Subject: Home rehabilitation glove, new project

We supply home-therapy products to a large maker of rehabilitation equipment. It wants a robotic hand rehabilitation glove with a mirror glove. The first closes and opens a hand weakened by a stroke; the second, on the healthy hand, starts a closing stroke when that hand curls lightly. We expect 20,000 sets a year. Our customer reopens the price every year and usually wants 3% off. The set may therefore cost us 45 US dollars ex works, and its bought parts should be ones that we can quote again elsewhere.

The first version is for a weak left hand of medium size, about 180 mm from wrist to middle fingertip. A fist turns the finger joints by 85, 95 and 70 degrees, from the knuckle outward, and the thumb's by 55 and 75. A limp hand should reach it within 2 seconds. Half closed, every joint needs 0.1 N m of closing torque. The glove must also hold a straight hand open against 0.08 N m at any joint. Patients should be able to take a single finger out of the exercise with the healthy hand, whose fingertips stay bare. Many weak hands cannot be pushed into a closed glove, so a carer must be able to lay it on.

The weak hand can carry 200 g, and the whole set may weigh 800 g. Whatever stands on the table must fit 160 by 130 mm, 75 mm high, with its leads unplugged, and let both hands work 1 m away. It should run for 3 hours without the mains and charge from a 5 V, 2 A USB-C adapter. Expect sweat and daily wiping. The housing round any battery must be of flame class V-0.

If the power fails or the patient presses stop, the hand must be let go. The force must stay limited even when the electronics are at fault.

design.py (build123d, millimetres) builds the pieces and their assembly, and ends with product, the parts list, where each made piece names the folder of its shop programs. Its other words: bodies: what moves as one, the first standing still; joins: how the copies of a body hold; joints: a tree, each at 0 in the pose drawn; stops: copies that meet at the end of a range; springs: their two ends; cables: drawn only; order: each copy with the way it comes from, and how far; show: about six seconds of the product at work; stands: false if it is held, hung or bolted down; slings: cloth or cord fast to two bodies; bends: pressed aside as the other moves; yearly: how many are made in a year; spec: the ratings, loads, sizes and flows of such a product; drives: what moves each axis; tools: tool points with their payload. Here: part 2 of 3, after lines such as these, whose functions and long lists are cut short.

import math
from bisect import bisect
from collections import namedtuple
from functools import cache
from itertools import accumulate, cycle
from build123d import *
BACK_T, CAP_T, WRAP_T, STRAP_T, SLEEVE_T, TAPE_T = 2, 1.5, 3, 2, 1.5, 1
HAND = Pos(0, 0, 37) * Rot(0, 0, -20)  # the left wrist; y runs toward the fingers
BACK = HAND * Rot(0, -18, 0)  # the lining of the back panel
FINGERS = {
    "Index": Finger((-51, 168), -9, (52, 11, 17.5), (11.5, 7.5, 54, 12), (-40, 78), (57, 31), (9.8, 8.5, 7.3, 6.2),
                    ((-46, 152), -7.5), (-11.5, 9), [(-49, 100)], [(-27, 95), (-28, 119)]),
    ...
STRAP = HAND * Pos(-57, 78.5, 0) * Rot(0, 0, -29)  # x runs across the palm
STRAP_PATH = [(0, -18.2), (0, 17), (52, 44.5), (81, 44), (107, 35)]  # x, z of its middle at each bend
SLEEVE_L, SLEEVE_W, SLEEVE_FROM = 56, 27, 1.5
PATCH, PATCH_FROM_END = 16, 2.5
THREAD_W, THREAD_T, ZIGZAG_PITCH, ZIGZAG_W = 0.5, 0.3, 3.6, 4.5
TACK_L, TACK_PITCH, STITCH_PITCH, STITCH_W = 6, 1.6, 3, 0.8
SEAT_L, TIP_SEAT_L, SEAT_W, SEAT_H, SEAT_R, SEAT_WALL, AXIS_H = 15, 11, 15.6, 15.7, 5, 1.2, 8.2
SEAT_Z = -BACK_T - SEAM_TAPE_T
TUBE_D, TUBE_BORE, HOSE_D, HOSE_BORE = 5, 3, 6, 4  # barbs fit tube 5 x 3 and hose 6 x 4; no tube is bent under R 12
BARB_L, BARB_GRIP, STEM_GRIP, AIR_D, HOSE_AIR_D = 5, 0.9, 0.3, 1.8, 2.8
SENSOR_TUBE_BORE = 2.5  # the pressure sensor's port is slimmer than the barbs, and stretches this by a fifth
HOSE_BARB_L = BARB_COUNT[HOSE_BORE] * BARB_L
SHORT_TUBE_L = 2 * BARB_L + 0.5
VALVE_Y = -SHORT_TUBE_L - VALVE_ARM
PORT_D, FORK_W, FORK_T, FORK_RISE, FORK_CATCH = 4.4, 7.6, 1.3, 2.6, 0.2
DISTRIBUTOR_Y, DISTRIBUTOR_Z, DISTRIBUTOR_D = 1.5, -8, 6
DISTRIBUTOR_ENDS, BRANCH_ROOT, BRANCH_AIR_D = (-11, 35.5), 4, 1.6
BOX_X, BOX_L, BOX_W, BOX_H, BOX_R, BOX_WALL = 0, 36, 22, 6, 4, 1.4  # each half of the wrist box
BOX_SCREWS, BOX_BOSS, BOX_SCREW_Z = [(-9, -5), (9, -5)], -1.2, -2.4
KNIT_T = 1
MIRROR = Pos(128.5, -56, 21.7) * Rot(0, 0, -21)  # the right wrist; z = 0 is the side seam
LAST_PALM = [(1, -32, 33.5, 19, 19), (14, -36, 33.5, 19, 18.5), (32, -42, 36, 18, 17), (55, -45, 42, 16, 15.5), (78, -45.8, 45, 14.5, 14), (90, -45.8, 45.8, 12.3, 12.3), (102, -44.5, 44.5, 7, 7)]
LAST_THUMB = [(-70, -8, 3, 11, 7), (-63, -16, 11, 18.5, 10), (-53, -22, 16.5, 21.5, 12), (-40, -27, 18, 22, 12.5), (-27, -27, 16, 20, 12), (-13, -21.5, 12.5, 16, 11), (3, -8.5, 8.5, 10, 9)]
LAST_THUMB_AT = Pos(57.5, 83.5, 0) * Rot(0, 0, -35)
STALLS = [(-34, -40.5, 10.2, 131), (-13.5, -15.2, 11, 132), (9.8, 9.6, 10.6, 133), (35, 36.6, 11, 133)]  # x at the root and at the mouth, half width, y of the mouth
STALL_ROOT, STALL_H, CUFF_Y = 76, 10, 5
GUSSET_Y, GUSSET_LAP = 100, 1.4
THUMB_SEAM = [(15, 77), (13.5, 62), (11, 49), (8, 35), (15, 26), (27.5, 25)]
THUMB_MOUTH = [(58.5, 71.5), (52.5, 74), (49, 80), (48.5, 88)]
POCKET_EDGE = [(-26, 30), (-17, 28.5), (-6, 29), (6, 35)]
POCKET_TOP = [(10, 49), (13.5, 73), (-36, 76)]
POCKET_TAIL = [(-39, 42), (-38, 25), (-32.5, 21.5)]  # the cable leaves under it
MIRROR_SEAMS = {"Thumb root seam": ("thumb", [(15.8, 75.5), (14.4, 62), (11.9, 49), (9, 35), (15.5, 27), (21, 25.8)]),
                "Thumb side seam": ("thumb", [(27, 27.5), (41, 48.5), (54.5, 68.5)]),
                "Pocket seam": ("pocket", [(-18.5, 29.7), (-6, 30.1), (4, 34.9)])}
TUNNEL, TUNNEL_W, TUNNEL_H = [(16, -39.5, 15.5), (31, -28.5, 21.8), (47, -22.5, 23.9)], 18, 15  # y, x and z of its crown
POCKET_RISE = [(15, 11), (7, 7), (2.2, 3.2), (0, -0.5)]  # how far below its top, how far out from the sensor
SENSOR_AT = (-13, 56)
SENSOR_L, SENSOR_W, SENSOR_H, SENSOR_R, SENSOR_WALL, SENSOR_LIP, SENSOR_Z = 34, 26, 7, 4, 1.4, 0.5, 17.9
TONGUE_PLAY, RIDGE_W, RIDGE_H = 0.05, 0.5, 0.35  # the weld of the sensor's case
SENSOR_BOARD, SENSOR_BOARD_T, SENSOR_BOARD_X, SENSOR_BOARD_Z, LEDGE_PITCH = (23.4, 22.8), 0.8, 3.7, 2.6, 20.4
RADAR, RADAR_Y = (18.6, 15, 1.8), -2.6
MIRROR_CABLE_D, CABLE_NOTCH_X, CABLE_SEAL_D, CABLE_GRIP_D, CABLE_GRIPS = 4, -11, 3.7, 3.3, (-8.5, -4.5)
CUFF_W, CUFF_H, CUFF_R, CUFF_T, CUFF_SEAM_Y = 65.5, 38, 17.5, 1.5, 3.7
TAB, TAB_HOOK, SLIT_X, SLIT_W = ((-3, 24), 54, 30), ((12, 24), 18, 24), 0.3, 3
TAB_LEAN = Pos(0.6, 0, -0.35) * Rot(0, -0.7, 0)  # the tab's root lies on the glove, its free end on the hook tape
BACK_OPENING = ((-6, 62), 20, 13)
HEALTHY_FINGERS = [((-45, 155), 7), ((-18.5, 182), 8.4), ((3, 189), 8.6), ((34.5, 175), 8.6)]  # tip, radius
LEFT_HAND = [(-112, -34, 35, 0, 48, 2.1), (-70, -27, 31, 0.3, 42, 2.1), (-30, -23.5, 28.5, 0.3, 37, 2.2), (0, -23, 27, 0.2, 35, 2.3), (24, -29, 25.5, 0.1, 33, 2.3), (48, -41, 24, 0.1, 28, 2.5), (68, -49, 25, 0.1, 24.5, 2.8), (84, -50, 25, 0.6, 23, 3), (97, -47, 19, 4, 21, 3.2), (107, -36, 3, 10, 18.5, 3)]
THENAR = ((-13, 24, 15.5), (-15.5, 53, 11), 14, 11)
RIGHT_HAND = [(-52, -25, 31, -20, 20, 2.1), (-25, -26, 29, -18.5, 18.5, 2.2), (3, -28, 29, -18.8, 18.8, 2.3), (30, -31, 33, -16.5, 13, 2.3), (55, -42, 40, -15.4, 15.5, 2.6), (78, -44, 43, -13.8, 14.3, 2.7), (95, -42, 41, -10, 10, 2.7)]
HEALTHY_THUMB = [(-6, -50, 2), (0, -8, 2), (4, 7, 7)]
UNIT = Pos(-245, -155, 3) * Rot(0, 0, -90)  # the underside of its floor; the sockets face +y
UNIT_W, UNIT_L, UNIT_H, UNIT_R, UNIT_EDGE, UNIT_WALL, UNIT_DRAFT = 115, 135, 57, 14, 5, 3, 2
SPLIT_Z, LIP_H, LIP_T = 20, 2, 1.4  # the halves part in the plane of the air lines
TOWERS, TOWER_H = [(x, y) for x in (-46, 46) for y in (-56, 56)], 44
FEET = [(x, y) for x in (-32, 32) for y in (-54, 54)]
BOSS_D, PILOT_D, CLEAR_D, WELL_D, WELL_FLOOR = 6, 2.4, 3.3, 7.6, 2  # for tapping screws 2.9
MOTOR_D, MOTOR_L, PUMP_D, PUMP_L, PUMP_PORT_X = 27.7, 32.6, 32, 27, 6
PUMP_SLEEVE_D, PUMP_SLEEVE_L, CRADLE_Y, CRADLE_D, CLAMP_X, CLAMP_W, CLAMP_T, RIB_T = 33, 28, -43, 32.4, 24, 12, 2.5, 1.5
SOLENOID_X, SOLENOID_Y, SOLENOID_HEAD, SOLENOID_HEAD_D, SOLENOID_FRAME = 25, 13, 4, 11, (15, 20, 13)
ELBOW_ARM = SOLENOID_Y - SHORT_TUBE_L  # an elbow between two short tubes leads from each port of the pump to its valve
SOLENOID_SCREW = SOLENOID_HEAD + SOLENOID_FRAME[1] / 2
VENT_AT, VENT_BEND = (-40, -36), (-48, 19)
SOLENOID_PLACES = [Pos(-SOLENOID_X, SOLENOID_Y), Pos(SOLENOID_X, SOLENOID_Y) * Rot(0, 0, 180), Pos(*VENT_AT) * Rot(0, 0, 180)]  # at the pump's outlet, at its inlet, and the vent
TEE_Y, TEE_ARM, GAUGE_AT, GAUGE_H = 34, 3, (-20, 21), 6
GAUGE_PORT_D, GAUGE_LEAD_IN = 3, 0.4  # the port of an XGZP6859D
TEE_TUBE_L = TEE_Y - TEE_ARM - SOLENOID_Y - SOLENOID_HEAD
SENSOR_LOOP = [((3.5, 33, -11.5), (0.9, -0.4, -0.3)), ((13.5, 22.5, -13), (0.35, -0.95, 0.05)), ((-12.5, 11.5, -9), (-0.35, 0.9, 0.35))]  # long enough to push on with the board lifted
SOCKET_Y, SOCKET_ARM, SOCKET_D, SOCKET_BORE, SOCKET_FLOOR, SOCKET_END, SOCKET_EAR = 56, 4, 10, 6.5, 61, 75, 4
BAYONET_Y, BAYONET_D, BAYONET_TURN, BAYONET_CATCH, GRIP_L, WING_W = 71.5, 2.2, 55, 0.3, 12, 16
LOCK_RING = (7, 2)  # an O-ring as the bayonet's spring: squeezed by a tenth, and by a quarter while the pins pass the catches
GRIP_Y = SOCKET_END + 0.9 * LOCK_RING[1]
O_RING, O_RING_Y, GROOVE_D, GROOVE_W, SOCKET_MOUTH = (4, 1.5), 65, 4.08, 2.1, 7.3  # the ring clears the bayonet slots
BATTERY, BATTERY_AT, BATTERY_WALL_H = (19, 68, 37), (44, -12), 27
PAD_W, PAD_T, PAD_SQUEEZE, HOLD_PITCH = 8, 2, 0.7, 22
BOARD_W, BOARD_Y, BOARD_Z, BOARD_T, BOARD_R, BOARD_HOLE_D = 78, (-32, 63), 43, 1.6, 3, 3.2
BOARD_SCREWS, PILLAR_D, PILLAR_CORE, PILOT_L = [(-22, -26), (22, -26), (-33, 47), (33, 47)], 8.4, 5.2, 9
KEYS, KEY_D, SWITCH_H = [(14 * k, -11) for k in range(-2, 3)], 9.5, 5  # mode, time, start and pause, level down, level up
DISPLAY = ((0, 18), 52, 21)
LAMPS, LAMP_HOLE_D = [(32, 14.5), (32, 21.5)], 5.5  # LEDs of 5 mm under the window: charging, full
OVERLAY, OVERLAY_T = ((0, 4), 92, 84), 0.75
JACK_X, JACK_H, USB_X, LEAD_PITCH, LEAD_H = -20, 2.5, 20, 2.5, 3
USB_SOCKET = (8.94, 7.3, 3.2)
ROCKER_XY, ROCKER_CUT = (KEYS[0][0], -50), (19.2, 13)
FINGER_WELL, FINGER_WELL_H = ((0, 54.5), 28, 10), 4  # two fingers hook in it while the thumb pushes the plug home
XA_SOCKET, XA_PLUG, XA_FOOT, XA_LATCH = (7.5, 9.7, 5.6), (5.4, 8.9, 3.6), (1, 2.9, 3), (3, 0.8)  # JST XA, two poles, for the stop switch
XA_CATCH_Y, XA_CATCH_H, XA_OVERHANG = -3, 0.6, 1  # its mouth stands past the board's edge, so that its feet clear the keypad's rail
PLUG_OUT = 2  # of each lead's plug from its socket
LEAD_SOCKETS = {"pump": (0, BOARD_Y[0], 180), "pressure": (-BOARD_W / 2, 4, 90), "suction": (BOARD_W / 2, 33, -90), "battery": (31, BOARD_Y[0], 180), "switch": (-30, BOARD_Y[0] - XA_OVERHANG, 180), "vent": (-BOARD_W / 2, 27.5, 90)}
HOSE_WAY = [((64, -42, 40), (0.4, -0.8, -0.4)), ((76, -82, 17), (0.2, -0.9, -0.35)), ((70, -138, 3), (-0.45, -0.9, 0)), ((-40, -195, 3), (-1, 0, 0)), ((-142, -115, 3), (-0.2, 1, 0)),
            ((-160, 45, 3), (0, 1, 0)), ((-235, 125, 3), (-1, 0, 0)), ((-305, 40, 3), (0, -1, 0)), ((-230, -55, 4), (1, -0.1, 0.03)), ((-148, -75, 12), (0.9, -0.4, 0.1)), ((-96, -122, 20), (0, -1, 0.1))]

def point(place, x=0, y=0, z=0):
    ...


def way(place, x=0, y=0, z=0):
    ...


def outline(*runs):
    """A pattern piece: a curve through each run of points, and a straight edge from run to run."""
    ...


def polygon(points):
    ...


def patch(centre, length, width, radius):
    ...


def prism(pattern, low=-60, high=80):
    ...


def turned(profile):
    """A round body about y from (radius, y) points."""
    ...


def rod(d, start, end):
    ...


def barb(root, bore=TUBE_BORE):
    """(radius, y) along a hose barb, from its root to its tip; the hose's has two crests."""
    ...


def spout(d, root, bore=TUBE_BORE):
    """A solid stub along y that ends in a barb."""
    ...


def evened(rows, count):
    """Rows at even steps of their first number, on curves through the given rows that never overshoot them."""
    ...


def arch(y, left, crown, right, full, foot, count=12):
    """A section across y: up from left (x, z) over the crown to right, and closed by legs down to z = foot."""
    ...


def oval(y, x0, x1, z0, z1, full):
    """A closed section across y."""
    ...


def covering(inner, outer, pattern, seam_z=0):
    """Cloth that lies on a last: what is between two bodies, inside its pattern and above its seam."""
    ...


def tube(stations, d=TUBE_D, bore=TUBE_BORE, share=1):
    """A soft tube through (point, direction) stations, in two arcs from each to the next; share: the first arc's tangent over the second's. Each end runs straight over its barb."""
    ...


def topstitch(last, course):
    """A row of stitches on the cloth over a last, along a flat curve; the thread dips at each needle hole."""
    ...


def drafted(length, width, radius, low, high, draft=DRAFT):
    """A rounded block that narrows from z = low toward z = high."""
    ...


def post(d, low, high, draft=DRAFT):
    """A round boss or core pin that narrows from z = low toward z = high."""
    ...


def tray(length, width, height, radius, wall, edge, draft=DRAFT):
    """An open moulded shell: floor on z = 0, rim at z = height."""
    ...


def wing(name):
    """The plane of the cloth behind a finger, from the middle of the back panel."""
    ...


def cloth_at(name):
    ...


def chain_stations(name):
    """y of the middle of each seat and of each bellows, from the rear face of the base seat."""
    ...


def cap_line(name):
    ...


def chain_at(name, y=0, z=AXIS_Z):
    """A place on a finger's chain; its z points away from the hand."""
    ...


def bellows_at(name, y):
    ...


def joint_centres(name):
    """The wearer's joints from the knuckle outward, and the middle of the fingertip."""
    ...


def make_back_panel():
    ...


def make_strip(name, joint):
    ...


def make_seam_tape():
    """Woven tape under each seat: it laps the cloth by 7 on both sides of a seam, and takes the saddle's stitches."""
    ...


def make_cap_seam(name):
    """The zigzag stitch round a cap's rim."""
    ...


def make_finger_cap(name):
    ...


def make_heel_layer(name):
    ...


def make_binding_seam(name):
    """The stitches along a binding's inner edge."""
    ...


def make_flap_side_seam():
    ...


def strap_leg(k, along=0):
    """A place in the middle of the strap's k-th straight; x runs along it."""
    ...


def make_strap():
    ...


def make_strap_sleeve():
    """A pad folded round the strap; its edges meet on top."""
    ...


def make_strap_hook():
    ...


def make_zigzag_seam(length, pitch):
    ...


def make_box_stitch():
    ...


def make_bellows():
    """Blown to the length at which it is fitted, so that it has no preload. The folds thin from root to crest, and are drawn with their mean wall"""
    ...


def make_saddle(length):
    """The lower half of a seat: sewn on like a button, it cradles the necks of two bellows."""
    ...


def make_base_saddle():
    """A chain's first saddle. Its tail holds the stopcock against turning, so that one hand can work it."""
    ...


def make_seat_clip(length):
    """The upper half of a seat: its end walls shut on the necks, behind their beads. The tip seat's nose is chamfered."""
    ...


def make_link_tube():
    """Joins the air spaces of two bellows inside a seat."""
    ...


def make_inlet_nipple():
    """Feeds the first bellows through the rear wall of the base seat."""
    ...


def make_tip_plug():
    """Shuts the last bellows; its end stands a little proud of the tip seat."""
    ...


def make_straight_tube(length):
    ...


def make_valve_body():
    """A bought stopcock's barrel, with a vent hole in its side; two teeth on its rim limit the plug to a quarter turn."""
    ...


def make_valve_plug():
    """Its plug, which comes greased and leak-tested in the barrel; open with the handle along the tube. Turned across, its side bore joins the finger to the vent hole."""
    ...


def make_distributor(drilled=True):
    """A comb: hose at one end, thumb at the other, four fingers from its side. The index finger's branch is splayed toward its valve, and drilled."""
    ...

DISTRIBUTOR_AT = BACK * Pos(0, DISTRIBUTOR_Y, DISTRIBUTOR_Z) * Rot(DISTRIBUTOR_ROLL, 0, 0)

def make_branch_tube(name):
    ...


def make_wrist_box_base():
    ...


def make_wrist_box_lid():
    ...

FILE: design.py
# ================================================================ mirror glove
def last_lobe(rows, full, grow, back):
    sections = [arch(y, (x0 - grow, -0.5), ((x0 + x1) / 2, highs[back] + grow), (x1 + grow, -0.5), (full, full), grow - 8) for y, x0, x1, *highs in evened(rows, min(len(rows) + 2, 6))]
    return Solid.make_loft(sections)


@cache
def mirror_last(grow, back=False):
    """The palm half or the back half of the right hand, with layers of cloth of that thickness on it; both are built facing up."""
    (end, *end_sizes), top = LAST_PALM[-1], max(stall[3] for stall in STALLS) + 3
    with BuildPart() as last:
        add(last_lobe([*LAST_PALM[:-1], (end + grow, *end_sizes)], 2.8, grow, back))
        add(LAST_THUMB_AT * last_lobe(LAST_THUMB, 2.2, grow, back))
        for root, mouth, half, _ in STALLS:
            middle = (root + 2 * mouth) / 3
            rows = [(STALL_ROOT, root - 7, root + 7, 7, 7), (end + 4, middle - half, middle + half, STALL_H, STALL_H), (top, mouth - half, mouth + half, STALL_H, STALL_H)]
            add(last_lobe(rows, 2.4, grow, back))
    return last.part


@cache
def pocket_last(grow):
    """The palm with the sensor and its cable lying on it."""
    top = SENSOR_Z + SENSOR_H + grow - KNIT_T
    with BuildPart() as last:
        for drop, spread in POCKET_RISE:
            with BuildSketch(Plane((*SENSOR_AT, top - drop))):
                more = spread + 0.6 * (grow - KNIT_T)
                RectangleRounded(SENSOR_L + 2 * more, SENSOR_W + 2 * more, 4 + more)
        loft()
        half, lift = TUNNEL_W / 2 + grow - KNIT_T, 1.05 * (grow - KNIT_T)
        add(Solid.make_loft([arch(y, (x - half, z - TUNNEL_H), (x, z + lift), (x + half, z - TUNNEL_H), (2, 2), grow - 7) for y, x, z in TUNNEL]))
        add(mirror_last(grow))
    return last.part


def glove_pattern(thumb_mouth):
    """The outline of a half of the mirror glove: open at the cuff, the four stalls and the thumb."""
    (_, first, _, _), (_, last, _, _) = STALLS[0], STALLS[-1]
    mouths = [(last + 20, STALLS[-1][3]), *[(x, y) for _, x, _, y in STALLS[::-1]], (first - 20, STALLS[0][3] - 1)]
    return outline([(first - 20, CUFF_Y)], [(75, CUFF_Y)], [(75, 79)], thumb_mouth, [(50, 96)], [(last + 20, 100)], *[[p] for p in mouths])


@cache
def mirror_layers():
    """Each piece of the mirror glove: pattern, last, cloth under it."""
    thumb = outline(THUMB_SEAM, THUMB_MOUTH[:-1] + [(48, 86)], [(36, 82)])
    with BuildSketch() as palm:
        add(glove_pattern([(66, 77), *THUMB_MOUTH]))
        add(polygon([(18, 73), (12, 36), (17, 29), (26, 29), (53, 69), (47, 73), (44, 81)]), mode=Mode.SUBTRACT)
    with BuildSketch() as back:
        add(glove_pattern([(66, 78), THUMB_MOUTH[-1]]))
        with Locations(BACK_OPENING[0]):
            Ellipse(*BACK_OPENING[1:], mode=Mode.SUBTRACT)
        with Locations((SLIT_X, 0)):  # a slit from the opening through the cuff, which the tab closes
            Rectangle(SLIT_W, 2 * BACK_OPENING[0][1], mode=Mode.SUBTRACT)
    wrist = lambda grow: TAB_LEAN * last_lobe(LAST_PALM, 2.8, grow, True)
    return {
        "palm": (palm.sketch, mirror_last, 0),
        "thumb": (thumb, mirror_last, KNIT_T),
        "pocket": (outline(POCKET_EDGE, *[[p] for p in POCKET_TOP + POCKET_TAIL]), pocket_last, KNIT_T),
        "back": (back.sketch, lambda grow: mirror_last(grow, True), 0),
        "tab hook": (patch(*TAB_HOOK, 7), wrist, KNIT_T),
        "tab": (patch(*TAB, 10), wrist, 2 * KNIT_T),
    }


def make_mirror_front(name):
    pattern, last, under = mirror_layers()[name]
    return covering(last(under), last(under + KNIT_T), pattern)


def make_mirror_rear(name):
    with BuildPart() as cloth:
        add(make_mirror_front(name).mirror(Plane.XY))
    return cloth.part


def make_gusset_seam(k):
    """The seam round the gusset between two stalls."""
    sides = []
    for (root, mouth, half, top), side in zip(STALLS[k : k + 2], (1, -1)):
        edge = side * (half - GUSSET_LAP)
        sides.append([(mouth + edge, top - 1), ((root + 2 * mouth) / 3 + edge, GUSSET_Y + 4)])
    with BuildLine() as course:
        Line(*sides[0])
        ThreePointArc(sides[0][1], ((sides[0][1][0] + sides[1][1][0]) / 2, GUSSET_Y + 1), sides[1][1])
        Line(*sides[1][::-1])
    return topstitch(mirror_last(KNIT_T), course.wire())


def make_mirror_seam(name):
    cloth, course = MIRROR_SEAMS[name]
    _, last, under = mirror_layers()[cloth]
    return topstitch(last(under + KNIT_T), Edge.make_spline([Vector(p) for p in course]))


def make_cuff_seam():
    return topstitch(make_cuff_binding(), Edge.make_line((-CUFF_W / 2, CUFF_SEAM_Y), (CUFF_W / 2, CUFF_SEAM_Y)))


def make_cuff_binding():
    with BuildPart() as cuff:
        with BuildSketch(Plane.XZ):
            RectangleRounded(CUFF_W + 2 * CUFF_T, CUFF_H + 2 * CUFF_T, CUFF_R + CUFF_T)
            RectangleRounded(CUFF_W, CUFF_H, CUFF_R, mode=Mode.SUBTRACT)
            Rectangle(SLIT_W, CUFF_H, align=(Align.CENTER, Align.MAX), mode=Mode.SUBTRACT)
        extrude(amount=-CUFF_Y)
    return cuff.part


def cable_notch():
    """The wall seals on the cable's jacket, and two ribs behind it grip the cable."""
    inside = SENSOR_WALL + 0.5 - SENSOR_W / 2
    steps = [(CABLE_SEAL_D / 2, -SENSOR_W / 2 - 0.5), (CABLE_SEAL_D / 2, inside), (CABLE_GRIP_D / 2, inside), (CABLE_GRIP_D / 2, 0)]
    return Pos(CABLE_NOTCH_X, 0, 0) * turned([(0, steps[0][1]), *steps, (0, 0)])


def sensor_lip(grow=0):
    """The tongue that locates the halves of the sensor's case, or the rebate that takes it."""
    inset = SENSOR_WALL - SENSOR_LIP - grow
    return drafted(SENSOR_L - 2 * inset, SENSOR_W - 2 * inset, SENSOR_R - inset, 0, SENSOR_LIP + 2 * grow)


def weld_ridge():
    """The energy director on the tray's rim, as moulded. In the weld it melts, and the lid sinks by its height."""
    crest = (SENSOR_WALL - SENSOR_LIP - TONGUE_PLAY) / 2
    with BuildPart() as ridge:
        for side, mode in ((-1, Mode.ADD), (1, Mode.SUBTRACT)):
            for z, inset in ((0, crest + side * RIDGE_W / 2), (RIDGE_H, crest + side * 0.02)):
                with BuildSketch(Plane.XY.offset(z)):
                    RectangleRounded(SENSOR_L - 2 * inset, SENSOR_W - 2 * inset, SENSOR_R - inset)
            loft(ruled=True, mode=mode)
    return ridge.part


def sensor_half(side, ledge):
    """A half of the sensor's case, with its parting on z = 0; four ledges reach to the board."""
    floor, bay = side * (SENSOR_H / 2 - SENSOR_WALL + 0.1), (1 - SENSOR_L / 2, SENSOR_BOARD_X - SENSOR_BOARD[0] / 2 - 0.2)
    with BuildPart() as half:
        add(Rot(0, 90 + 90 * side, 0) * Pos(0, 0, -SENSOR_H / 2) * tray(SENSOR_L, SENSOR_W, SENSOR_H / 2, SENSOR_R, SENSOR_WALL, 1.8))
        with Locations((SENSOR_BOARD_X, 0)), GridLocations(LEDGE_PITCH, SENSOR_W - 6, 2, 2):
            add(drafted(1.3, 4, 0.2, floor, ledge - SENSOR_H / 2))
        with Locations(*[(sum(bay) / 2, y) for y in CABLE_GRIPS]):
            add(drafted(bay[1] - bay[0], 1.1, 0.2, floor, 0))
    return half.part


def make_sensor_tray():
    """The cable lies in a bay beside the board."""
    with BuildPart() as part:
        add(sensor_lip())
        add(drafted(SENSOR_L - 2 * SENSOR_WALL + 0.1, SENSOR_W - 2 * SENSOR_WALL + 0.1, SENSOR_R - SENSOR_WALL, SENSOR_LIP, 0), mode=Mode.SUBTRACT)
        add(weld_ridge())
        with Locations((CABLE_NOTCH_X, -SENSOR_W / 2)):
            Box(CABLE_SEAL_D, 4 * SENSOR_WALL, SENSOR_H, mode=Mode.SUBTRACT)
        add(sensor_half(-1, SENSOR_BOARD_Z))
        add(cable_notch(), mode=Mode.SUBTRACT)
    return part.part


def make_sensor_lid():
    """Welded on against sweat. Its wall is half a wave thick at 60 GHz, so the radar looks through it."""
    with BuildPart() as lid:
        add(sensor_half(1, SENSOR_BOARD_Z + SENSOR_BOARD_T + 0.1))
        with BuildPart(mode=Mode.SUBTRACT):
            add(sensor_lip(TONGUE_PLAY))
            add(drafted(SENSOR_L - 2 * SENSOR_WALL - 0.4, SENSOR_W - 2 * SENSOR_WALL - 0.4, SENSOR_R - SENSOR_WALL, 1, 0), mode=Mode.SUBTRACT)
        add(cable_notch(), mode=Mode.SUBTRACT)
    return lid.part


def make_sensor_board():
    with BuildPart() as board:
        extrude(patch((0, 0), *SENSOR_BOARD, BOARD_R), SENSOR_BOARD_T)
    return board.part


# ================================================================ the wearer's hands (props)
def limb(start, end, r0, r1):
    """A tapered finger link with round ends."""
    length = (end - start).length
    lean = math.asin((r0 - r1) / length)
    rim = lambda r, y, angle: (r * math.cos(angle), y + r * math.sin(angle))
    with BuildPart() as part:
        with BuildSketch(Plane.XZ):
            with BuildLine():
                ThreePointArc(rim(r0, 0, -1.5), rim(r0, 0, -0.7), rim(r0, 0, lean))
                Line(rim(r0, 0, lean), rim(r1, length, lean))
                ThreePointArc(rim(r1, length, lean), rim(r1, length, 0.8), rim(r1, length, 1.5))
                Polyline(rim(r1, length, 1.5), (0, rim(r1, length, 1.5)[1]), (0, rim(r0, 0, -1.5)[1]), rim(r0, 0, -1.5))
            make_face()
        revolve(axis=Axis.Z)
    return Plane(start, z_dir=end - start) * part.part


def phalanx_form(name, k, grow=0):
    centres, girth = joint_centres(name), FINGERS[name].girth
    return limb(centres[k], centres[k + 1], girth[k] + grow, girth[k + 1] + grow)


def make_phalanx(name, k):
    with BuildPart() as part:
        add(phalanx_form(name, k))
        if k + 1 < len(FINGERS[name].girth) - 1:
            add(phalanx_form(name, k + 1, 0.1), mode=Mode.SUBTRACT)
    return part.part


def make_left_hand():
    with BuildPart() as hand:
        add(Solid.make_loft([oval(*row) for row in evened(LEFT_HAND, 32)]))
        add(limb(Vector(THENAR[0]), point(wing("Thumb"), *THENAR[1]), *THENAR[2:]))
        for name in FINGERS:
            add(wing(name) * phalanx_form(name, 0, 0.1), mode=Mode.SUBTRACT)
    return hand.part


def make_right_hand():
    with BuildPart() as hand:
        add(Solid.make_loft([oval(*row) for row in evened(RIGHT_HAND, 16)]))
        for (_, mouth, _, y), (tip, r) in zip(STALLS, HEALTHY_FINGERS):
            end, through = Vector(tip[0], tip[1] - r + 1), Vector(mouth, y - 4)
            add(limb(Vector(0.85 * mouth, 84), through, r - 0.5, r + 1))
            add(limb(through, end, r + 1.3, r - 0.8))
        root, knuckle, tip = [point(LAST_THUMB_AT, *p) for p in HEALTHY_THUMB]
        add(limb(root, knuckle, 11, 8.8))
        add(limb(knuckle, tip, 9.2, 6.5))
    return hand.part


# ================================================================ pump unit, all of it
def lip(grow=0):
    """The tongue on the lower housing's rim, or the rebate that takes it."""
    inset = UNIT_WALL - LIP_T - grow
    return drafted(UNIT_W - 2 * inset, UNIT_L - 2 * inset, UNIT_R - inset, SPLIT_Z, SPLIT_Z + LIP_H + 2 * grow, 3)


def rim_openings():
    """The air socket is trapped between the halves."""
    return [Pos(0, 0, SPLIT_Z) * rod(SOCKET_D + 0.1, UNIT_L / 2 - 5, UNIT_L)]


def screw_wells():
    """Hollow posts that a screw reaches from below: place and height."""
    under_valves = [tuple(point(place, y=-SOLENOID_SCREW))[:2] for place in SOLENOID_PLACES]
    return [(at, TOWER_H) for at in TOWERS] + [(at, SPLIT_Z - SOLENOID_FRAME[2] / 2) for at in under_valves]


def floor_openings():
    """Screw wells, the hollows of the board's pillars, and the vents through which the pump breathes."""
    wells = [Pos(*at) * (post(WELL_D, 0, high - WELL_FLOOR) + post(CLEAR_D, high - WELL_FLOOR, high, 0)) for at, high in screw_wells()]
    hollows = [Pos(*at) * post(PILLAR_CORE, 0, BOARD_Z - PILOT_L - WELL_FLOOR) for at in BOARD_SCREWS]
    return wells + hollows + [Pos(0, 12 + 5 * k, 0) * drafted(22, 2, 0.8, 0, UNIT_WALL, 3) for k in range(6)]


def make_lower_housing():
    floor = UNIT_WALL - 0.2
    with BuildPart() as ribs:
        with Locations((0, CRADLE_Y)), GridLocations(0, CLAMP_W, 1, 2):
            add(drafted(CRADLE_D + 6, RIB_T, 0.3, floor, SPLIT_Z - 4, 0.6))
        add(Pos(0, 0, SPLIT_Z) * rod(CRADLE_D, -UNIT_L, 0), mode=Mode.SUBTRACT)
        with Locations((0, UNIT_L / 2 - UNIT_WALL - 0.8)), GridLocations(SOCKET_D + 6.4, 0, 2, 1):
            add(drafted(RIB_T, 3, 0.3, floor, SPLIT_Z - SOCKET_EAR / 2 - 0.1, 0.6))
        with Locations(BATTERY_AT):  # the battery's bay: a wall toward pump and valves, and one at each end
            add(Pos(-(BATTERY[0] + RIB_T) / 2 - 0.2, 0, 0) * drafted(RIB_T + 0.3, BATTERY[1] + 2 * RIB_T + 2, 0.3, floor, BATTERY_WALL_H, 0.6))
            with Locations((-2.5, 0)), GridLocations(0, BATTERY[1] + RIB_T + 0.8, 1, 2):
                add(drafted(BATTERY[0] - 4, RIB_T + 0.3, 0.3, floor, BATTERY_WALL_H, 0.6))
        with Locations(*SOLENOID_PLACES), Locations((0, -SOLENOID_HEAD - SOLENOID_FRAME[1] / 4)), GridLocations(SOLENOID_FRAME[0] + RIB_T, 0, 2, 1):
            add(drafted(RIB_T, SOLENOID_FRAME[1] / 2 - 1, 0.3, floor, SPLIT_Z - 3, 0.6))  # each valve lies between two fences
    with BuildPart() as housing:
        add(lip())
        add(drafted(UNIT_W - 2 * UNIT_WALL + 0.1, UNIT_L - 2 * UNIT_WALL + 0.1, UNIT_R - UNIT_WALL, SPLIT_Z + LIP_H, SPLIT_Z), mode=Mode.SUBTRACT)
        add(tray(UNIT_W, UNIT_L, SPLIT_Z, UNIT_R, UNIT_WALL, UNIT_EDGE, UNIT_DRAFT))
        add(ribs.part)
        add([Pos(*at) * post(WELL_D + 3.2, floor, high) for at, high in screw_wells()])
        with Locations((-CLAMP_X, CRADLE_Y), (CLAMP_X, CRADLE_Y)):
            add(post(BOSS_D, floor, SPLIT_Z, 0.6))
            add(post(PILOT_D, SPLIT_Z, UNIT_WALL, 0.55), mode=Mode.SUBTRACT)
        with Locations(*BOARD_SCREWS):
            add(post(PILLAR_D, floor, BOARD_Z))
            add(post(PILOT_D, BOARD_Z, BOARD_Z - PILOT_L, 0.55), mode=Mode.SUBTRACT)
        add(floor_openings() + rim_openings(), mode=Mode.SUBTRACT)
        add(prism(patch((0, UNIT_L / 2), SOCKET_D + 0.1, 10, 0.5), SPLIT_Z, UNIT_H), mode=Mode.SUBTRACT)
    return housing.part


def finger_well(wall=0):
    """A hollow in the roof above the air socket, or with wall its underside."""
    at, length, width = FINGER_WELL
    well = drafted(length + 2 * wall, width + 2 * wall, 4 + wall, UNIT_H - wall, UNIT_H - FINGER_WELL_H - wall, 3)
    return Pos(*at) * well.fillet(1 + wall, well.edges().group_by(Axis.Z)[0])


def panel_openings():
    """The recess for the window, and under it the holes for display, keys and lamps; the hole that the stop switch snaps into."""
    (centre, width, length), under = OVERLAY, UNIT_H - UNIT_WALL
    recess = Pos(*centre) * drafted(width + 0.6, length + 0.6, 8, UNIT_H, UNIT_H - OVERLAY_T, 3)
    rocker = Pos(*ROCKER_XY) * drafted(ROCKER_CUT[0] + 0.3, ROCKER_CUT[1] + 0.3, 0.3, UNIT_H, under, 3)
    holes = [Pos(*at) * post(d, UNIT_H, under, 3) for d, places in ((KEY_D + 0.9, KEYS), (LAMP_HOLE_D, LAMPS)) for at in places]
    return [recess, rocker, finger_well(), Pos(*DISPLAY[0]) * drafted(*DISPLAY[1:], 1.5, UNIT_H, under, 3), *holes]


def socket_openings():
    """For the grips of a 3.5 mm jack plug and of a USB-C plug (12.35 x 6.5)."""
    wall, depth = Pos(0, UNIT_L / 2, BOARD_Z + BOARD_T) * Rot(90, 0, 0), UNIT_WALL + 2
    return [wall * Pos(JACK_X, JACK_H) * post(9.2, 0, depth, 3), wall * Pos(USB_X, 1.6) * drafted(13.6, 7.6, 1.5, 0, depth, 3)]


def make_upper_housing():
    roof = UNIT_H - UNIT_WALL
    with BuildPart() as housing:
        add(Pos(0, 0, UNIT_H) * Rot(0, 180, 0) * tray(UNIT_W, UNIT_L, UNIT_H - SPLIT_Z, UNIT_R, UNIT_WALL, UNIT_EDGE, UNIT_DRAFT))
        add(lip(0.15), mode=Mode.SUBTRACT)
        with Locations(*TOWERS):
            add(post(BOSS_D + 0.2, roof + 0.2, TOWER_H, 0.6))
            add(post(PILOT_D, TOWER_H, roof, 0.55), mode=Mode.SUBTRACT)
        near, far = BATTERY_AT[0] - PAD_W / 2, UNIT_W / 2 - UNIT_WALL
        with Locations(((near + far) / 2, BATTERY_AT[1])), GridLocations(0, HOLD_PITCH, 1, 3):  # three ribs press the battery down through its pad
            add(drafted(far - near, RIB_T + 0.1, 0.3, roof + 0.2, UNIT_WALL + 2 * PAD_T + BATTERY[2] - PAD_SQUEEZE, 0.6))
        add(finger_well(UNIT_WALL - 1))
        for opening in panel_openings() + socket_openings() + rim_openings():
            add(opening, mode=Mode.SUBTRACT)
    return housing.part


def window_pattern():
    with BuildSketch() as pattern:
        add(patch(*OVERLAY, 8))
        with Locations(*KEYS):
            Circle(KEY_D / 2 + 0.4, mode=Mode.SUBTRACT)
    return pattern.sketch


def make_display_window():
    with BuildPart() as window:
        extrude(window_pattern(), OVERLAY_T)
    return window.part


def make_keypad():
    """A mat on two rails; each key has a plunger over its switch."""
    mat, length, width = UNIT_H - UNIT_WALL - BOARD_Z - BOARD_T, KEYS[-1][0] - KEYS[0][0] + 14, 19
    with BuildPart() as keypad:
        add(drafted(length, width, 1, mat - 1, mat))
        with GridLocations(0, width - 3, 1, 2):
            add(drafted(length - 2, 1.6, 0.5, mat - 1, 0))
        with Locations(*[(x, 0) for x, _ in KEYS]):
            add([post(KEY_D, mat, mat + UNIT_WALL + 1.5, 2), post(4, mat - 1, SWITCH_H + 0.3, 2)])
        fillet(keypad.edges().group_by(Axis.Z)[-1], 1)
    return keypad.part


def make_main_board():
    with BuildPart() as board:
        extrude(patch((0, sum(BOARD_Y) / 2), BOARD_W, BOARD_Y[1] - BOARD_Y[0], BOARD_R), BOARD_T)
        with Locations(*BOARD_SCREWS):
            Hole(BOARD_HOLE_D / 2)
        with Locations((JACK_X, BOARD_Y[1] - 6.95)), GridLocations(0, 7, 1, 2):
            Hole(0.75)  # for the pegs of a PJ-320D socket
    return board.part


def make_pump_sleeve():
    with BuildPart() as sleeve:
        with BuildSketch(Plane.XZ):
            Circle(PUMP_SLEEVE_D / 2)
            Circle(MOTOR_D / 2 - 0.2, mode=Mode.SUBTRACT)
        extrude(amount=PUMP_SLEEVE_L / 2, both=True)
    return sleeve.part


def make_pump_clamp():
    with BuildPart() as clamp:
        with BuildSketch(Plane.XZ):
            Circle(CRADLE_D / 2 + CLAMP_T)
            Rectangle(2 * CLAMP_X + 12, 2 * CLAMP_T)
            Circle(CRADLE_D / 2, mode=Mode.SUBTRACT)
        extrude(amount=CLAMP_W, both=True)
        add(drafted(2 * CLAMP_X + 10, CLAMP_W, 3, 0, CRADLE_D), mode=Mode.INTERSECT)
        with GridLocations(2 * CLAMP_X, 0, 2, 1):
            Hole(CLEAR_D / 2 + 0.1)
    return clamp.part


def socket_bores():
    """The plug's bore, the way to the relief valve, and the ways to the two solenoid valves."""
    reach = SOCKET_ARM + BARB_L + 1
    mouth = turned([(0, SOCKET_Y - 1.5), (1.2, SOCKET_Y - 1.5), (1.2, SOCKET_FLOOR - 1.5), (SOCKET_BORE / 2, SOCKET_FLOOR), (SOCKET_BORE / 2, O_RING_Y + 3), (SOCKET_MOUTH / 2, O_RING_Y + 4.5), (SOCKET_MOUTH / 2 + 0.1, SOCKET_END), (0, SOCKET_END)])
    return [mouth, rod(AIR_D, SOCKET_Y - reach, SOCKET_Y - 1.5), *[Pos(0, SOCKET_Y, 0) * Rot(0, 0, turn) * rod(AIR_D, 0, reach) for turn in (-90, 90)]]

def make_air_socket():
    """A bayonet socket with three barbs behind it; two flanges straddle the housing's wall. Each slot ends in a seat behind a catch."""
    r, inner, outer = SOCKET_D / 2, UNIT_L / 2 - UNIT_WALL - 0.3, UNIT_L / 2 + 0.05
    flanges = [(r, inner - 1.5), (r + 2, inner - 1.5), (r + 2, inner), (r, inner), (r, outer), (r + 2, outer), (r + 2, outer + 1.5), (r, outer + 1.5)]
    pin, seat = BAYONET_D / 2 + 0.1, BAYONET_Y + BAYONET_D / 2
    back, catch = BAYONET_Y - pin - BAYONET_CATCH - 0.1, [(1.9, seat + 0.3), (1.1, seat - BAYONET_CATCH), (0.85, seat - BAYONET_CATCH), (0.4, seat)]
    slot = polygon([(-pin, back), (r + 1, back), (r + 1, SOCKET_END), (catch[0][0], SOCKET_END), *catch, (-pin, seat)])
    with BuildPart() as socket:
        revolve(polygon([(0, SOCKET_Y - 3), (2.9, SOCKET_Y - 3), (2.9, SOCKET_FLOOR - 2.2), (r, SOCKET_FLOOR - 0.6), *flanges, (r, SOCKET_END), (0, SOCKET_END)]), Axis.Y)
        with Locations((0, inner - 0.75, 0)):
            Box(2 * (SOCKET_ARM + BARB_L), 1.5, SOCKET_EAR)  # ears against turning
        for turn in (90, 180, 270):
            add(Pos(0, SOCKET_Y, 0) * Rot(0, 0, turn) * spout(PORT_D, SOCKET_ARM))
        for cut in socket_bores() + [Rot(0, turn, 0) * prism(slot, 0.9, SOCKET_D) for turn in (0, 180)]:
            add(cut, mode=Mode.SUBTRACT)
    return socket.part


def plug_bores():
    """The way through the hose plug, from each end to the middle."""
    return [Rot(-90, 0, 0) * post(HOSE_AIR_D, end, GRIP_Y + 3, 0.55) for end in (SOCKET_FLOOR + 1, GRIP_Y + GRIP_L + HOSE_BARB_L)]


def make_hose_plug():
    r, nose, end = SOCKET_BORE / 2 - 0.1, SOCKET_FLOOR + 1, GRIP_Y + GRIP_L
    groove = [(radius, O_RING_Y + side * GROOVE_W / 2) for side in (-1, 1) for radius in (GROOVE_D / 2, r)[::side]]  # squeezes an O-ring 4 x 1.5 by a fifth
    shank = [(r, BAYONET_Y - 2.1), (SOCKET_MOUTH / 2 - 0.1, BAYONET_Y - 1.5), (SOCKET_MOUTH / 2 - 0.1, GRIP_Y)]
    ribs = [(radius, GRIP_Y + 3.4 * k + y) for k in range(4) for radius, y in ((3, 0), (5, 0.1), (5, 1.5), (3, 1.6))]
    with BuildPart() as plug:
        revolve(polygon([(0, nose), (r - 0.4, nose), (r, nose + 0.8), *groove, *shank, *ribs[1:], *barb(end, HOSE_BORE), (0, end + HOSE_BARB_L)]), Axis.Y)
        with Locations((0, BAYONET_Y, 0)):
            Cylinder(BAYONET_D / 2, SOCKET_D - 0.4)
        extrude(patch((0, GRIP_Y + GRIP_L / 2 - 0.1), WING_W, GRIP_L - 1, 2), 0.8, both=True)  # wings to turn it by
        add(plug_bores(), mode=Mode.SUBTRACT)
    return plug.part


def make_battery_pad():
    with BuildPart() as pad:
        extrude(patch((0, 0), PAD_W, BATTERY[1] - 6, 2), PAD_T)
    return pad.part


# ================================================================ bought parts
def make_hose():
    plug = UNIT * Pos(0, GRIP_Y + GRIP_L, SPLIT_Z)
    start = (point(DISTRIBUTOR_AT, DISTRIBUTOR_ENDS[1]), way(DISTRIBUTOR_AT, 1))
    return tube([start, *[(Vector(at), Vector(to).normalized()) for at, to in HOSE_WAY], (point(plug), way(plug, y=-1))], HOSE_D, HOSE_BORE)


def make_elbow():
    """A barbed elbow; its arms run along -y and +x."""
    with BuildPart() as elbow:
        Box(2 * ELBOW_ARM - 0.4, 2 * ELBOW_ARM - 0.4, TUBE_D)
        for shape, mode in ((spout(4, ELBOW_ARM), Mode.ADD), (rod(AIR_D + 0.2, -1.2, 10), Mode.SUBTRACT)):
            add([Rot(0, 0, turn) * shape for turn in (180, 270)], mode=mode)
    return elbow.part


def make_socket_tube():
    return tube([(Vector(SOLENOID_X, TEE_Y + TEE_ARM), Vector(0, 1)), (Vector(SOCKET_ARM, SOCKET_Y), Vector(-1, 0))])


def make_sensor_tube():
    tee, port = Vector(TEE_ARM - SOLENOID_X, TEE_Y), Vector(*GAUGE_AT, BOARD_Z - GAUGE_H - SPLIT_Z)
    return tube([(tee, Vector(1, 0)), *[(Vector(at), Vector(to).normalized()) for at, to in SENSOR_LOOP], (port, Vector(0, 0, 1))], bore=SENSOR_TUBE_BORE)


def make_vent_tube():
    port = point(SOLENOID_PLACES[2], y=-SOLENOID_HEAD - SOLENOID_FRAME[1])
    return tube([(Vector(-SOLENOID_X - TEE_ARM, TEE_Y), Vector(-1, 0)), (Vector(VENT_BEND), Vector(0, -1)), (port, Vector(0, -1))])


def make_pump():
    """Motor and three-chamber head; the face of the head is on y = 0."""
    with BuildPart() as pump:
        add([rod(PUMP_D, -PUMP_L, 0), rod(MOTOR_D, -PUMP_L - MOTOR_L, -PUMP_L), rod(6.4, -PUMP_L - MOTOR_L - 1.5, -PUMP_L - MOTOR_L)])
        with GridLocations(2 * PUMP_PORT_X, 0, 2, 1):
            add(Pos(0, -1, 0) * spout(TUBE_D, 1))
            add(rod(AIR_D, -4, BARB_L), mode=Mode.SUBTRACT)
            with Locations((0, -PUMP_L - MOTOR_L - 1.5, 0)):
                Box(0.5, 3, 2)
    return pump.part


def make_solenoid_valve():
    """The common port is at the side of the head; the one ahead is shut at rest, the one behind the coil open."""
    rear = SOLENOID_HEAD + SOLENOID_FRAME[1]
    with BuildPart() as valve:
        add(rod(SOLENOID_HEAD_D, -SOLENOID_HEAD, SOLENOID_HEAD))
        with Locations((0, -SOLENOID_SCREW, 0)):
            Box(*SOLENOID_FRAME)
            add(post(3, -SOLENOID_FRAME[2] / 2, -2, 0), mode=Mode.SUBTRACT)
        for turn, root in ((0, SOLENOID_HEAD), (-90, SOLENOID_HEAD_D / 2 + 0.5), (180, rear)):
            add(Rot(0, 0, turn) * spout(3.8, root))
            add(Rot(0, 0, turn) * rod(AIR_D, root - 1, root + BARB_L), mode=Mode.SUBTRACT)
    return valve.part


def make_tee():
    """A double tee: a reduced branch for the pressure sensor, and one for the vent."""
    arms = [Rot(turn, 0, 0) for turn in (0, 90, 180, 270)]
    with BuildPart() as tee:
        Box(TUBE_D, TUBE_D, TUBE_D)
        add([arm * Pos(0, 2, 0) * spout(4, TEE_ARM - 2, bore) for arm, bore in zip(arms, (TUBE_BORE, SENSOR_TUBE_BORE, TUBE_BORE, TUBE_BORE))])
        add(rod(AIR_D + 0.2, -10, 10), mode=Mode.SUBTRACT)
        add([arms[1] * rod(BRANCH_AIR_D, 0, 10), arms[3] * rod(AIR_D, 0, 10)], mode=Mode.SUBTRACT)
    return tee.part


def make_relief_valve():
    with BuildPart() as valve:
        revolve(polygon([(0, -14), (5, -14), (5, 0), *barb(0), (AIR_D / 2, BARB_L), (AIR_D / 2, -3), (0, -3)]), Axis.Y)
    return valve.part


def make_inlet_filter():
    with BuildPart() as cup:
        add(rod(8, 0, 12))
        add(rod(TUBE_BORE, 0, BARB_L + 3), mode=Mode.SUBTRACT)
    return cup.part


def make_pressure_sensor():
    r = GAUGE_PORT_D / 2
    with BuildPart() as sensor:
        extrude(patch((0, 0), 7, 7, 0.5), GAUGE_H)
        revolve(Plane.XZ * polygon([(0, 0), (r, 0), (r, GAUGE_LEAD_IN - BARB_L), (r - GAUGE_LEAD_IN, -BARB_L), (0, -BARB_L)]), Axis.Z)
        add(post(1, 0, -BARB_L, 0), mode=Mode.SUBTRACT)
    return sensor.part


def make_battery():
    with BuildPart() as pack:
        with BuildSketch(Plane.XZ):
            RectangleRounded(BATTERY[0], BATTERY[2], 9, align=(Align.CENTER, Align.MIN))
        extrude(amount=BATTERY[1] / 2, both=True)
    return pack.part


def make_rocker():
    with BuildPart() as rocker:
        Box(19, 12.7, 11, align=(Align.CENTER, Align.CENTER, Align.MAX))
        Box(21, 15, 2, align=(Align.CENTER, Align.CENTER, Align.MIN))
        extrude(Plane.XZ * polygon([(-8.3, 2), (8.3, 2), (8.3, 5.1), (0, 3.1), (-8.3, 3.1)]), 5, both=True)
        extrude(Plane.XZ * polygon([(-10.2, -UNIT_WALL - 0.1), (10.2, -UNIT_WALL - 0.1), (9.5, -8), (-9.5, -8)]), 2, both=True)  # catches behind the wall
        with Locations((-3.5, 0, -14), (3.5, 0, -14)):
            Box(0.8, 4.8, 6.2)
    return rocker.part


def make_lead_socket(poles):
    """JST XH, side entry; its mouth is on y = 0, with a slot for the plug's key."""
    span = (poles - 1) * LEAD_PITCH
    with BuildPart() as socket:
        Box(span + 4.9, 7, 6.1, align=(Align.CENTER, Align.MAX, Align.MIN))
        with Locations((0, 0, LEAD_H)):
            Box(span + 3.2, 11.5, 4.1, mode=Mode.SUBTRACT)
            Box(span + 0.2, 11.5, 4, align=(Align.CENTER, Align.CENTER, Align.MIN), mode=Mode.SUBTRACT)
    return socket.part


def make_lead_plug(poles):
    span = (poles - 1) * LEAD_PITCH
    with BuildPart() as plug:
        with Locations((0, PLUG_OUT, LEAD_H)):
            Box(span + 3.22, 7.75, 4.12, align=(Align.CENTER, Align.MAX, Align.CENTER))
            Box(span, 7.75, 2.9, align=(Align.CENTER, Align.MAX, Align.MIN))
    return plug.part


def make_switch_socket():
    """JST XA, side entry, with a catch on its roof; its mouth is on y = 0. It carries the unswitched battery, so its series is another than that of pump and valves."""
    width, depth, height = XA_SOCKET
    with BuildPart() as socket:
        Box(*XA_SOCKET, align=(Align.CENTER, Align.MAX, Align.MIN))
        with Locations((0, -depth)), GridLocations(width - XA_FOOT[0], 0, 2, 1):
            Box(*XA_FOOT, align=(Align.CENTER, Align.MAX, Align.MIN))
        extrude(Plane.YZ * polygon([(XA_CATCH_Y, height), (XA_CATCH_Y / 2, height), (XA_CATCH_Y, height + XA_CATCH_H)]), XA_LATCH[0] / 2, both=True)
        with Locations((0, PLUG_OUT, LEAD_H)):
            Box(*XA_PLUG, align=(Align.CENTER, Align.MAX, Align.CENTER), mode=Mode.SUBTRACT)
    return socket.part


def make_switch_plug():
    """Its latch hooks behind the socket's catch."""
    width, thickness = XA_LATCH
    hook, low, root = XA_CATCH_Y - 0.2, XA_SOCKET[2] + 0.1, PLUG_OUT - 2 * thickness
    under, nose = low + XA_CATCH_H, hook - 2 * thickness
    latch = [(PLUG_OUT, LEAD_H), (PLUG_OUT, under + thickness), (nose, under + thickness), (nose, under), (hook - thickness, low), (hook, low), (hook, under), (root, under), (root, LEAD_H)]
    with BuildPart() as plug:
        with Locations((0, PLUG_OUT, LEAD_H)):
            Box(*XA_PLUG, align=(Align.CENTER, Align.MAX, Align.CENTER))
        extrude(Plane.YZ * polygon(latch), width / 2, both=True)
    return plug.part


def make_jack_socket():
    with BuildPart() as socket:
        Box(6, 14, 2 * JACK_H, align=(Align.CENTER, Align.MAX, Align.CENTER))
        add(rod(3.48, -13.5, 0), mode=Mode.SUBTRACT)
    return socket.part


def make_usb_socket():
    """USB-C; its mouth is on y = 0."""
    width, depth, height = USB_SOCKET
    with BuildPart() as socket:
        with BuildSketch(Plane.XZ):
            RectangleRounded(width, height, 1.2)
        extrude(amount=depth)
        with BuildSketch(Plane.XZ):
            RectangleRounded(width - 0.6, height - 0.6, 1)
        extrude(amount=depth - 1.1, mode=Mode.SUBTRACT)
        with Locations((0, -0.7, 0)):
            Box(6.7, depth - 1.3, 0.7, align=(Align.CENTER, Align.MAX, Align.CENTER))
    return socket.part


def make_jack_plug():
    with BuildPart() as plug:
        revolve(polygon([(0, -13.4), (1, -13.4), (1.75, -12), (1.75, 0), (4, 0), (4, 16), (2.8, 24), (0, 24)]), Axis.Y)
    return plug.part


def make_radar_module():
    with BuildPart() as module:
        Box(*RADAR[:2], 0.9, align=(Align.CENTER, Align.CENTER, Align.MIN))
        Box(5.5, 5.2, RADAR[2], align=(Align.CENTER, Align.CENTER, Align.MIN))
    return module.part


def make_o_ring(bore, cord):
    with BuildPart() as ring:
        Torus((bore + cord) / 2, cord / 2)
    return ring.part


def make_foot():
    with BuildPart() as foot:
        Cone(5, 6, 3, align=(Align.CENTER, Align.CENTER, Align.MAX))
    return foot.part


def make_screw(d, length, head_d, head_h, pointed=True):
    tip = [(0.1 * d, -length), (d / 2, 0.8 * d - length)] if pointed else [(d / 2, -length)]
    with BuildPart() as screw:
        revolve(Plane.XZ * polygon([(0, -length), *tip, (d / 2, 0), (head_d / 2, 0), (head_d / 2, 0.58 * head_h), (head_d / 3, head_h), (0, head_h)]), Axis.Z)
        with BuildSketch(Plane.XY.offset(head_h)):
            Rectangle(d, d / 4)
            Rectangle(d / 4, d)
        extrude(amount=-head_h / 2, mode=Mode.SUBTRACT)
    return screw.part


# ================================================================ assembly
SEATS = [(name, y) for name in FINGERS for y in chain_stations(name)[0][:-1]]
TIP_SEATS = [(name, chain_stations(name)[0][-1]) for name in FINGERS]
LINKS = [(name, y) for name, y in SEATS if y > SEAT_L]
BELLOWS = [(name, y) for name in FINGERS for y in chain_stations(name)[1]]
PATCH_AT = STRAP * strap_leg(3, math.dist(*STRAP_PATH[3:]) - PATCH / 2 - PATCH_FROM_END)
BOX_AT = BACK * Pos(BOX_X, 0, DISTRIBUTOR_Z)
SENSOR = MIRROR * Pos(*SENSOR_AT, SENSOR_Z + SENSOR_H / 2)
SENSOR_BOARD_AT = SENSOR * Pos(SENSOR_BOARD_X, 0, SENSOR_BOARD_Z - SENSOR_H / 2)
AIR = UNIT * Pos(0, 0, SPLIT_Z)
SOLENOIDS = [AIR * place for place in SOLENOID_PLACES]
ELBOWS = [AIR * Rot(0, turn, 0) * Pos(PUMP_PORT_X, SOLENOID_Y, 0) for turn in (180, 0)]
TEE_AT = AIR * Pos(-SOLENOID_X, TEE_Y, 0) * Rot(0, 90, 0)
RELIEF_AT = AIR * Pos(0, SOCKET_Y - SOCKET_ARM - SHORT_TUBE_L, 0)
BATTERY_PLACE = UNIT * Pos(*BATTERY_AT, UNIT_WALL + PAD_T)
ROCKER_AT = UNIT * Pos(*ROCKER_XY, UNIT_H)
LEADS = {name: UNIT * Pos(x, y, BOARD_Z + BOARD_T) * Rot(0, 0, turn) for name, (x, y, turn) in LEAD_SOCKETS.items()}
TWO_POLE = [place for name, place in LEADS.items() if name not in ("battery", "switch")]
JACK_AT = UNIT * Pos(JACK_X, BOARD_Y[1], BOARD_Z + BOARD_T + JACK_H)
USB_AT = UNIT * Pos(USB_X, BOARD_Y[1], BOARD_Z + BOARD_T + USB_SOCKET[2] / 2)

if __name__ == "__main__":
    saddle, tip_saddle, clip, tip_clip = make_saddle(SEAT_L), make_saddle(TIP_SEAT_L), make_seat_clip(SEAT_L), make_seat_clip(TIP_SEAT_L)
    bellows, link, nipple, tip_plug = make_bellows(), make_link_tube(), make_inlet_nipple(), make_tip_plug()
    base_saddle, seam_tape, battery_pad = make_base_saddle(), make_seam_tape(), make_battery_pad()
    short_tube, valve_body, valve_plug = make_straight_tube(SHORT_TUBE_L), make_valve_body(), make_valve_plug()
    solenoid, elbow, pump_tube, feed = make_solenoid_valve(), make_elbow(), make_straight_tube(SHORT_TUBE_L), make_socket_tube()
    lead_socket, lead_plug, foot = make_lead_socket(2), make_lead_plug(2), make_foot()
    screw, small_screw, valve_screw = make_screw(2.9, 9.5, 5.5, 2.4), make_screw(2.2, 6.5, 4.2, 1.8), make_screw(3, 6, 5.6, 2.4, False)
    assembly = Compound(children=[
        BACK * make_back_panel(),  # Back panel-1
        cloth_at("Index") * make_strip("Index", 0),  # Index knuckle strip-1
        cloth_at("Index") * make_strip("Index", 1),  # Index mid strip-1
        cloth_at("Index") * make_strip("Index", 2),  # Index tip strip-1
        cloth_at("Index") * cap_line("Index") * make_finger_cap("Index"),  # Index finger cap-1
        cloth_at("Middle") * make_strip("Middle", 0),  # Middle knuckle strip-1
        cloth_at("Middle") * make_strip("Middle", 1),  # Middle mid strip-1
        cloth_at("Middle") * make_strip("Middle", 2),  # Middle tip strip-1
        cloth_at("Middle") * cap_line("Middle") * make_finger_cap("Middle"),  # Middle finger cap-1
        cloth_at("Ring") * make_strip("Ring", 0),  # Ring knuckle strip-1
        cloth_at("Ring") * make_strip("Ring", 1),  # Ring mid strip-1
        cloth_at("Ring") * make_strip("Ring", 2),  # Ring tip strip-1
        cloth_at("Ring") * cap_line("Ring") * make_finger_cap("Ring"),  # Ring finger cap-1
        cloth_at("Little") * make_strip("Little", 0),  # Little knuckle strip-1
        cloth_at("Little") * make_strip("Little", 1),  # Little mid strip-1
        cloth_at("Little") * make_strip("Little", 2),  # Little tip strip-1
        cloth_at("Little") * cap_line("Little") * make_finger_cap("Little"),  # Little finger cap-1
        cloth_at("Thumb") * make_strip("Thumb", 0),  # Thumb knuckle strip-1
        cloth_at("Thumb") * make_strip("Thumb", 1),  # Thumb tip strip-1
        cloth_at("Thumb") * cap_line("Thumb") * make_finger_cap("Thumb"),  # Thumb cap-1
        cloth_at("Index") * cap_line("Index") * make_cap_seam("Index"),  # Index cap seam-1
        cloth_at("Middle") * cap_line("Middle") * make_cap_seam("Middle"),  # Middle cap seam-1
        cloth_at("Ring") * cap_line("Ring") * make_cap_seam("Ring"),  # Ring cap seam-1
        cloth_at("Little") * cap_line("Little") * make_cap_seam("Little"),  # Little cap seam-1
        cloth_at("Thumb") * cap_line("Thumb") * make_cap_seam("Thumb"),  # Thumb cap seam-1
        HAND * make_heel_layer("wrap"),  # Wrist wrap-1
        HAND * make_heel_layer("wrap binding"),  # Wrap binding-1
        HAND * make_heel_layer("flap hook"),  # Flap hook tape-1
        HAND * make_heel_layer("flap"),  # Wrist flap-1
        HAND * make_heel_layer("flap binding"),  # Flap binding-1
        HAND * make_binding_seam("wrap"),  # Wrap seam-1
        HAND * make_binding_seam("flap"),  # Flap seam-1
        HAND * make_flap_side_seam(),  # Flap side seam-1
        STRAP * make_strap(),  # Palm strap-1
        STRAP * strap_leg(1, SLEEVE_FROM) * Pos(0, 0, STRAP_T / 2 - SLEEVE_T) * make_strap_sleeve(),  # Strap sleeve-1
        STRAP * strap_leg(1, SLEEVE_FROM) * Pos(0, 0, STRAP_T / 2 + SLEEVE_T) * make_zigzag_seam(SLEEVE_L, ZIGZAG_PITCH),  # Zigzag seam-1
        STRAP * strap_leg(2, 0.5) * Pos(0, 0, STRAP_T / 2) * make_zigzag_seam(TACK_L, TACK_PITCH),  # Bar tack-1
        PATCH_AT * Pos(0, 0, -STRAP_T / 2 - TAPE_T) * make_strap_hook(),  # Strap hook tape-1
        PATCH_AT * Pos(0, 0, STRAP_T / 2) * make_box_stitch(),  # Box stitch-1
        *[chain_at(name, y, -BACK_T) * seam_tape for name, y in SEATS + TIP_SEATS],  # Seam tape
        *[chain_at(name, SEAT_L / 2, SEAT_Z) * base_saddle for name in FINGERS],  # Base saddle
        *[chain_at(name, y, SEAT_Z) * saddle for name, y in LINKS],  # Seat saddle
        *[chain_at(name, y, SEAT_Z) * clip for name, y in SEATS],  # Seat clip
        *[chain_at(name, y, SEAT_Z) * tip_saddle for name, y in TIP_SEATS],  # Tip saddle
        *[chain_at(name, y, SEAT_Z) * tip_clip for name, y in TIP_SEATS],  # Tip clip
        *[bellows_at(name, y) * bellows for name, y in BELLOWS],  # Bellows
        *[chain_at(name, y) * link for name, y in LINKS],  # Link tube
        *[chain_at(name) * nipple for name in FINGERS],  # Inlet nipple
        *[chain_at(name, y + TIP_SEAT_L / 2) * Rot(0, 0, 180) * tip_plug for name, y in TIP_SEATS],  # Tip plug
        *[chain_at(name, -SHORT_TUBE_L) * short_tube for name in FINGERS],  # Short tube
        *[chain_at(name, VALVE_Y) * valve_body for name in FINGERS],  # Valve body
        *[chain_at(name, VALVE_Y) * valve_plug for name in FINGERS],  # Valve plug
        DISTRIBUTOR_AT * make_branch_tube("Index"),  # Index tube-1
        DISTRIBUTOR_AT * make_branch_tube("Middle"),  # Middle tube-1
        DISTRIBUTOR_AT * make_branch_tube("Ring"),  # Ring tube-1
        DISTRIBUTOR_AT * make_branch_tube("Little"),  # Little tube-1
        DISTRIBUTOR_AT * make_branch_tube("Thumb"),  # Thumb tube-1
        DISTRIBUTOR_AT * make_distributor(),  # Distributor-1
        BOX_AT * make_wrist_box_base(),  # Wrist box base-1
        BOX_AT * make_wrist_box_lid(),  # Wrist box lid-1
        MIRROR * make_mirror_front("palm"),  # Mirror palm-1
        MIRROR * make_gusset_seam(0),  # Little gusset seam-1
        MIRROR * make_gusset_seam(1),  # Ring gusset seam-1
        MIRROR * make_gusset_seam(2),  # Middle gusset seam-1
        MIRROR * make_mirror_front("thumb"),  # Mirror thumb-1
        MIRROR * make_mirror_front("pocket"),  # Sensor pocket-1
        MIRROR * make_mirror_seam("Thumb root seam"),  # Thumb root seam-1
        MIRROR * make_mirror_seam("Thumb side seam"),  # Thumb side seam-1
        MIRROR * make_mirror_seam("Pocket seam"),  # Pocket seam-1
        MIRROR * make_mirror_rear("back"),  # Mirror back-1
        MIRROR * make_mirror_rear("tab hook"),  # Tab hook tape-1
        MIRROR * make_mirror_rear("tab"),  # Wrist tab-1
        MIRROR * Pos(SLIT_X, 0, 0) * make_cuff_binding(),  # Cuff binding-1
        MIRROR * Pos(SLIT_X, 0, 0) * make_cuff_seam(),  # Cuff seam-1
        SENSOR * make_sensor_tray(),  # Sensor tray-1
        SENSOR * make_sensor_lid(),  # Sensor lid-1
        SENSOR_BOARD_AT * make_sensor_board(),  # Sensor board-1
        SENSOR_BOARD_AT * Pos(0, RADAR_Y, SENSOR_BOARD_T) * make_radar_module(),  # Radar module-1
        *[BOX_AT * Pos(x, y, BOX_SCREW_Z) * Rot(180, 0, 0) * small_screw for x, y in BOX_SCREWS],  # Box screw
        make_hose(),  # Hose-1
        AIR * make_hose_plug(),  # Hose plug-1
        AIR * Pos(0, O_RING_Y, 0) * Rot(90, 0, 0) * make_o_ring(*O_RING),  # O-ring-1
        AIR * Pos(0, (SOCKET_END + GRIP_Y) / 2, 0) * Rot(90, 0, 0) * make_o_ring(*LOCK_RING),  # Bayonet ring-1
        UNIT * make_lower_housing(),  # Lower housing-1
        UNIT * make_upper_housing(),  # Upper housing-1
        *[UNIT * Pos(x, y, TOWER_H - WELL_FLOOR) * Rot(180, 0, 0) * screw for x, y in TOWERS],  # Screw
        *[UNIT * Pos(x, y, BOARD_Z + BOARD_T) * screw for x, y in BOARD_SCREWS],  # Screw
        *[AIR * Pos(x, CRADLE_Y, CLAMP_T) * screw for x in (-CLAMP_X, CLAMP_X)],  # Screw
        *[UNIT * Pos(x, y, 0) * foot for x, y in FEET],  # Rubber foot
        AIR * make_pump(),  # Air pump-1
        AIR * Pos(0, CRADLE_Y, 0) * make_pump_sleeve(),  # Pump sleeve-1
        AIR * Pos(0, CRADLE_Y, 0) * make_pump_clamp(),  # Pump clamp-1
        *[place * solenoid for place in SOLENOIDS],  # Solenoid valve
        *[place * Pos(0, -SOLENOID_SCREW, -SOLENOID_FRAME[2] / 2 - WELL_FLOOR) * Rot(180, 0, 0) * valve_screw for place in SOLENOIDS],  # Solenoid screw
        SOLENOIDS[1] * Pos(0, SOLENOID_HEAD, 0) * make_inlet_filter(),  # Inlet silencer-1
        *[place * elbow for place in ELBOWS],  # Elbow
        *[place * Rot(0, 0, turn) * Pos(0, ELBOW_ARM, 0) * pump_tube for place in ELBOWS for turn in (180, 270)],  # Pump tube
        *[AIR * Rot(0, turn, 0) * feed for turn in (180, 0)],  # Socket tube
        SOLENOIDS[0] * Pos(0, SOLENOID_HEAD, 0) * make_straight_tube(TEE_TUBE_L),  # Tee tube-1
        AIR * make_sensor_tube(),  # Sensor tube-1
        AIR * make_vent_tube(),  # Vent tube-1
        TEE_AT * make_tee(),  # Tee-1
        UNIT * Pos(*GAUGE_AT, BOARD_Z - GAUGE_H) * make_pressure_sensor(),  # Pressure sensor-1
        AIR * make_air_socket(),  # Air socket-1
        RELIEF_AT * short_tube,  # Short tube-6
